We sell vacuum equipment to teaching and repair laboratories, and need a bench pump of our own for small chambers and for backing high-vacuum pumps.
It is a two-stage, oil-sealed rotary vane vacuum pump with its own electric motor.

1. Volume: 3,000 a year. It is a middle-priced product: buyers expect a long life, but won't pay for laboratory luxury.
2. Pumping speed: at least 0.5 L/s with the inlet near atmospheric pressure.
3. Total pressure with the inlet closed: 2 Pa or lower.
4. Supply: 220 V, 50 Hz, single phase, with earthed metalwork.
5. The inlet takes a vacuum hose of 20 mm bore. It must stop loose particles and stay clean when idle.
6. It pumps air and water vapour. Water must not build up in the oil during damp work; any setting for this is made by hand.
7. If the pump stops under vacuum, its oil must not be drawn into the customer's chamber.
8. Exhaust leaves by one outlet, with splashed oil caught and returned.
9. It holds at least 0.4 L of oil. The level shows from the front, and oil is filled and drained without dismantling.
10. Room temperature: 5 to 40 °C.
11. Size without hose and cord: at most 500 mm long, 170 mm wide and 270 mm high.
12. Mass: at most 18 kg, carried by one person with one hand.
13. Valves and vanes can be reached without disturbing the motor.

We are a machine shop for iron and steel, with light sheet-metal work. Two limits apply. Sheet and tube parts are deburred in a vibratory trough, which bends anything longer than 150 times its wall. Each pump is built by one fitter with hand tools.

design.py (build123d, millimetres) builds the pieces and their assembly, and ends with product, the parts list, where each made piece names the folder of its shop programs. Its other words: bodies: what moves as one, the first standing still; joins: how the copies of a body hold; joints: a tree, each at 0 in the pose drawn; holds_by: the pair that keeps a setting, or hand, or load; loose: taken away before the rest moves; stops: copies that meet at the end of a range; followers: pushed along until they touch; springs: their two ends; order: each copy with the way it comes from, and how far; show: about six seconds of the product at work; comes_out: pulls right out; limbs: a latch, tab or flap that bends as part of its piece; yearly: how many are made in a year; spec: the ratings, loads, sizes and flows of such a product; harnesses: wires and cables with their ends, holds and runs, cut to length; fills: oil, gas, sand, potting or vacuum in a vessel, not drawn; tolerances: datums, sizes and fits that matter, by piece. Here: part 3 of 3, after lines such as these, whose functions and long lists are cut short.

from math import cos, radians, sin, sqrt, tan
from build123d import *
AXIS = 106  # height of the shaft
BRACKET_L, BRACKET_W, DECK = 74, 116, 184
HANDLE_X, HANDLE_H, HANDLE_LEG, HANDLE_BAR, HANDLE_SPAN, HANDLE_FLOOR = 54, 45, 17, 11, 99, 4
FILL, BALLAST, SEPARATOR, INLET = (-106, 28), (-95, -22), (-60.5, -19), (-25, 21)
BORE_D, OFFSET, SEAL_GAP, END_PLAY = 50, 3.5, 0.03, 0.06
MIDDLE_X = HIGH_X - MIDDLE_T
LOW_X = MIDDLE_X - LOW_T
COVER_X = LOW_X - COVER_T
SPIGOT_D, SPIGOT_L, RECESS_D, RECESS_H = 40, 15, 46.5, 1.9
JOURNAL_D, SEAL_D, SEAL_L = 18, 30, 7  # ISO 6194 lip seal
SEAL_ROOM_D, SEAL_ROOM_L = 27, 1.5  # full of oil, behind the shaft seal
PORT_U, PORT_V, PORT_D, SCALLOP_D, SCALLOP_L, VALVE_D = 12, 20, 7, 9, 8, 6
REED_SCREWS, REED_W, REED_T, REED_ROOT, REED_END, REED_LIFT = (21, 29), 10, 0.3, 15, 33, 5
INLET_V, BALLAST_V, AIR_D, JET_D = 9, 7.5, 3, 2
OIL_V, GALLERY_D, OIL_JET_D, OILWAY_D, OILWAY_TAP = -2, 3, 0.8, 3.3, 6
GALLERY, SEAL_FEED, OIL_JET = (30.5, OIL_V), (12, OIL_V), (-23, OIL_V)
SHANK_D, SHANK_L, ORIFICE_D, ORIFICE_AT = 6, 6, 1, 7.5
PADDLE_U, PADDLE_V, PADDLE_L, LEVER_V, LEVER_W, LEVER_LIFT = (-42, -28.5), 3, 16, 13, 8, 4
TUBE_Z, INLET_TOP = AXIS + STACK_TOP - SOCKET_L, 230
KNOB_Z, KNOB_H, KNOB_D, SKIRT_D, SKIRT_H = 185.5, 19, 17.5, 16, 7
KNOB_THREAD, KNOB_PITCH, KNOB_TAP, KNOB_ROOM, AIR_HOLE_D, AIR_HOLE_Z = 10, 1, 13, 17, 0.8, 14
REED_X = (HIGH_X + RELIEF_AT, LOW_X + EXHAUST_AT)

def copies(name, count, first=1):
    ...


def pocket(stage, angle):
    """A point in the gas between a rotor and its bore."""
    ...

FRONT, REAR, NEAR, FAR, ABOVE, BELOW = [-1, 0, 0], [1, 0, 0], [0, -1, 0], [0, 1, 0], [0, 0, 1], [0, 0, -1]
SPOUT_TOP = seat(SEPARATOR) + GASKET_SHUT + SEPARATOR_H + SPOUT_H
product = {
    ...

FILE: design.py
    "spec": {
        "volts": 220, "watts": 180, "rpm": 1400, "mbar": 0.0133, "grams": 17000, "size": [440, None, 240], "range_c": [5, 40],
        "mates": [["Inlet pipe-1", "hose nipple 20", [*INLET, INLET_TOP], ABOVE], ["Bracket-1", "PCD 85", [BRACKET_L, 0, AXIS], REAR]],
        "vacuum": ["Inlet pipe-1", "Inlet screen-1", "Drive plate-1", "High stator-1", "Middle plate-1", "High rotor-1", *copies("High vane", 2),
                   *copies("Vane spring", 2), "Screen clip-1", "Inlet foot O-ring-1"],
        "wetted": ["Oil case-1", "Low stator-1", "End cover-1", "Low rotor-1", "Separator-1", "Case gasket-1", "Shaft seal-1"],
        "meets": ["air", "water vapour", "mineral oil"],
        "loads": [{"joint": "shaft", "newton_metres": 1.2}, {"on": "Handle-1", "newtons": 170, "way": ABOVE, "at": [HANDLE_X, 0, DECK + HANDLE_H - HANDLE_BAR]}],
        "work": [{"drive": "shaft", "by": "motor", "out": "High vane-1", "travel": 2 * OFFSET, "rated": 1200}],
        "flows": [{"of": "air", "bar": 1, "in": [*INLET, INLET_TOP - 2], "out": pocket("High", 135), "open": {"cap": 35}},  # the vanes carry the gas on
                  {"of": "air", "bar": 1, "in": pocket("High", 250), "out": pocket("Low", 110)},
                  {"of": "air", "bar": 1, "in": [REED_X[1], -PORT_U, AXIS + PORT_V], "out": [*SEPARATOR, SPOUT_TOP - 3],
                   "open": {"exhaust valve": REED_LIFT}, "shut": {"exhaust valve": 0}},
                  {"of": "air", "bar": 1, "in": [BALLAST[0], BALLAST[1] - KNOB_D / 2 + 1, KNOB_Z + AIR_HOLE_Z], "out": [LOW_X - 1, BALLAST[1], AXIS + BALLAST_V],
                   "open": {"ballast": 360, "check valve": 1}, "shut": {"ballast": 0}},
                  *[{"of": "mineral oil", "bar": 1, "in": [COVER_X - ORIFICE_AT, 0, AXIS - 30], "out": [x, u, AXIS + OIL_V],
                     "open": {"oil valve": LEVER_LIFT}, "shut": {"oil valve": 0}}
                    for x, u in ((MIDDLE_X - 2, OIL_JET[0]), (SPIGOT_L - SEAL_L - SEAL_ROOM_L, SEAL_FEED[0]))]]},
}
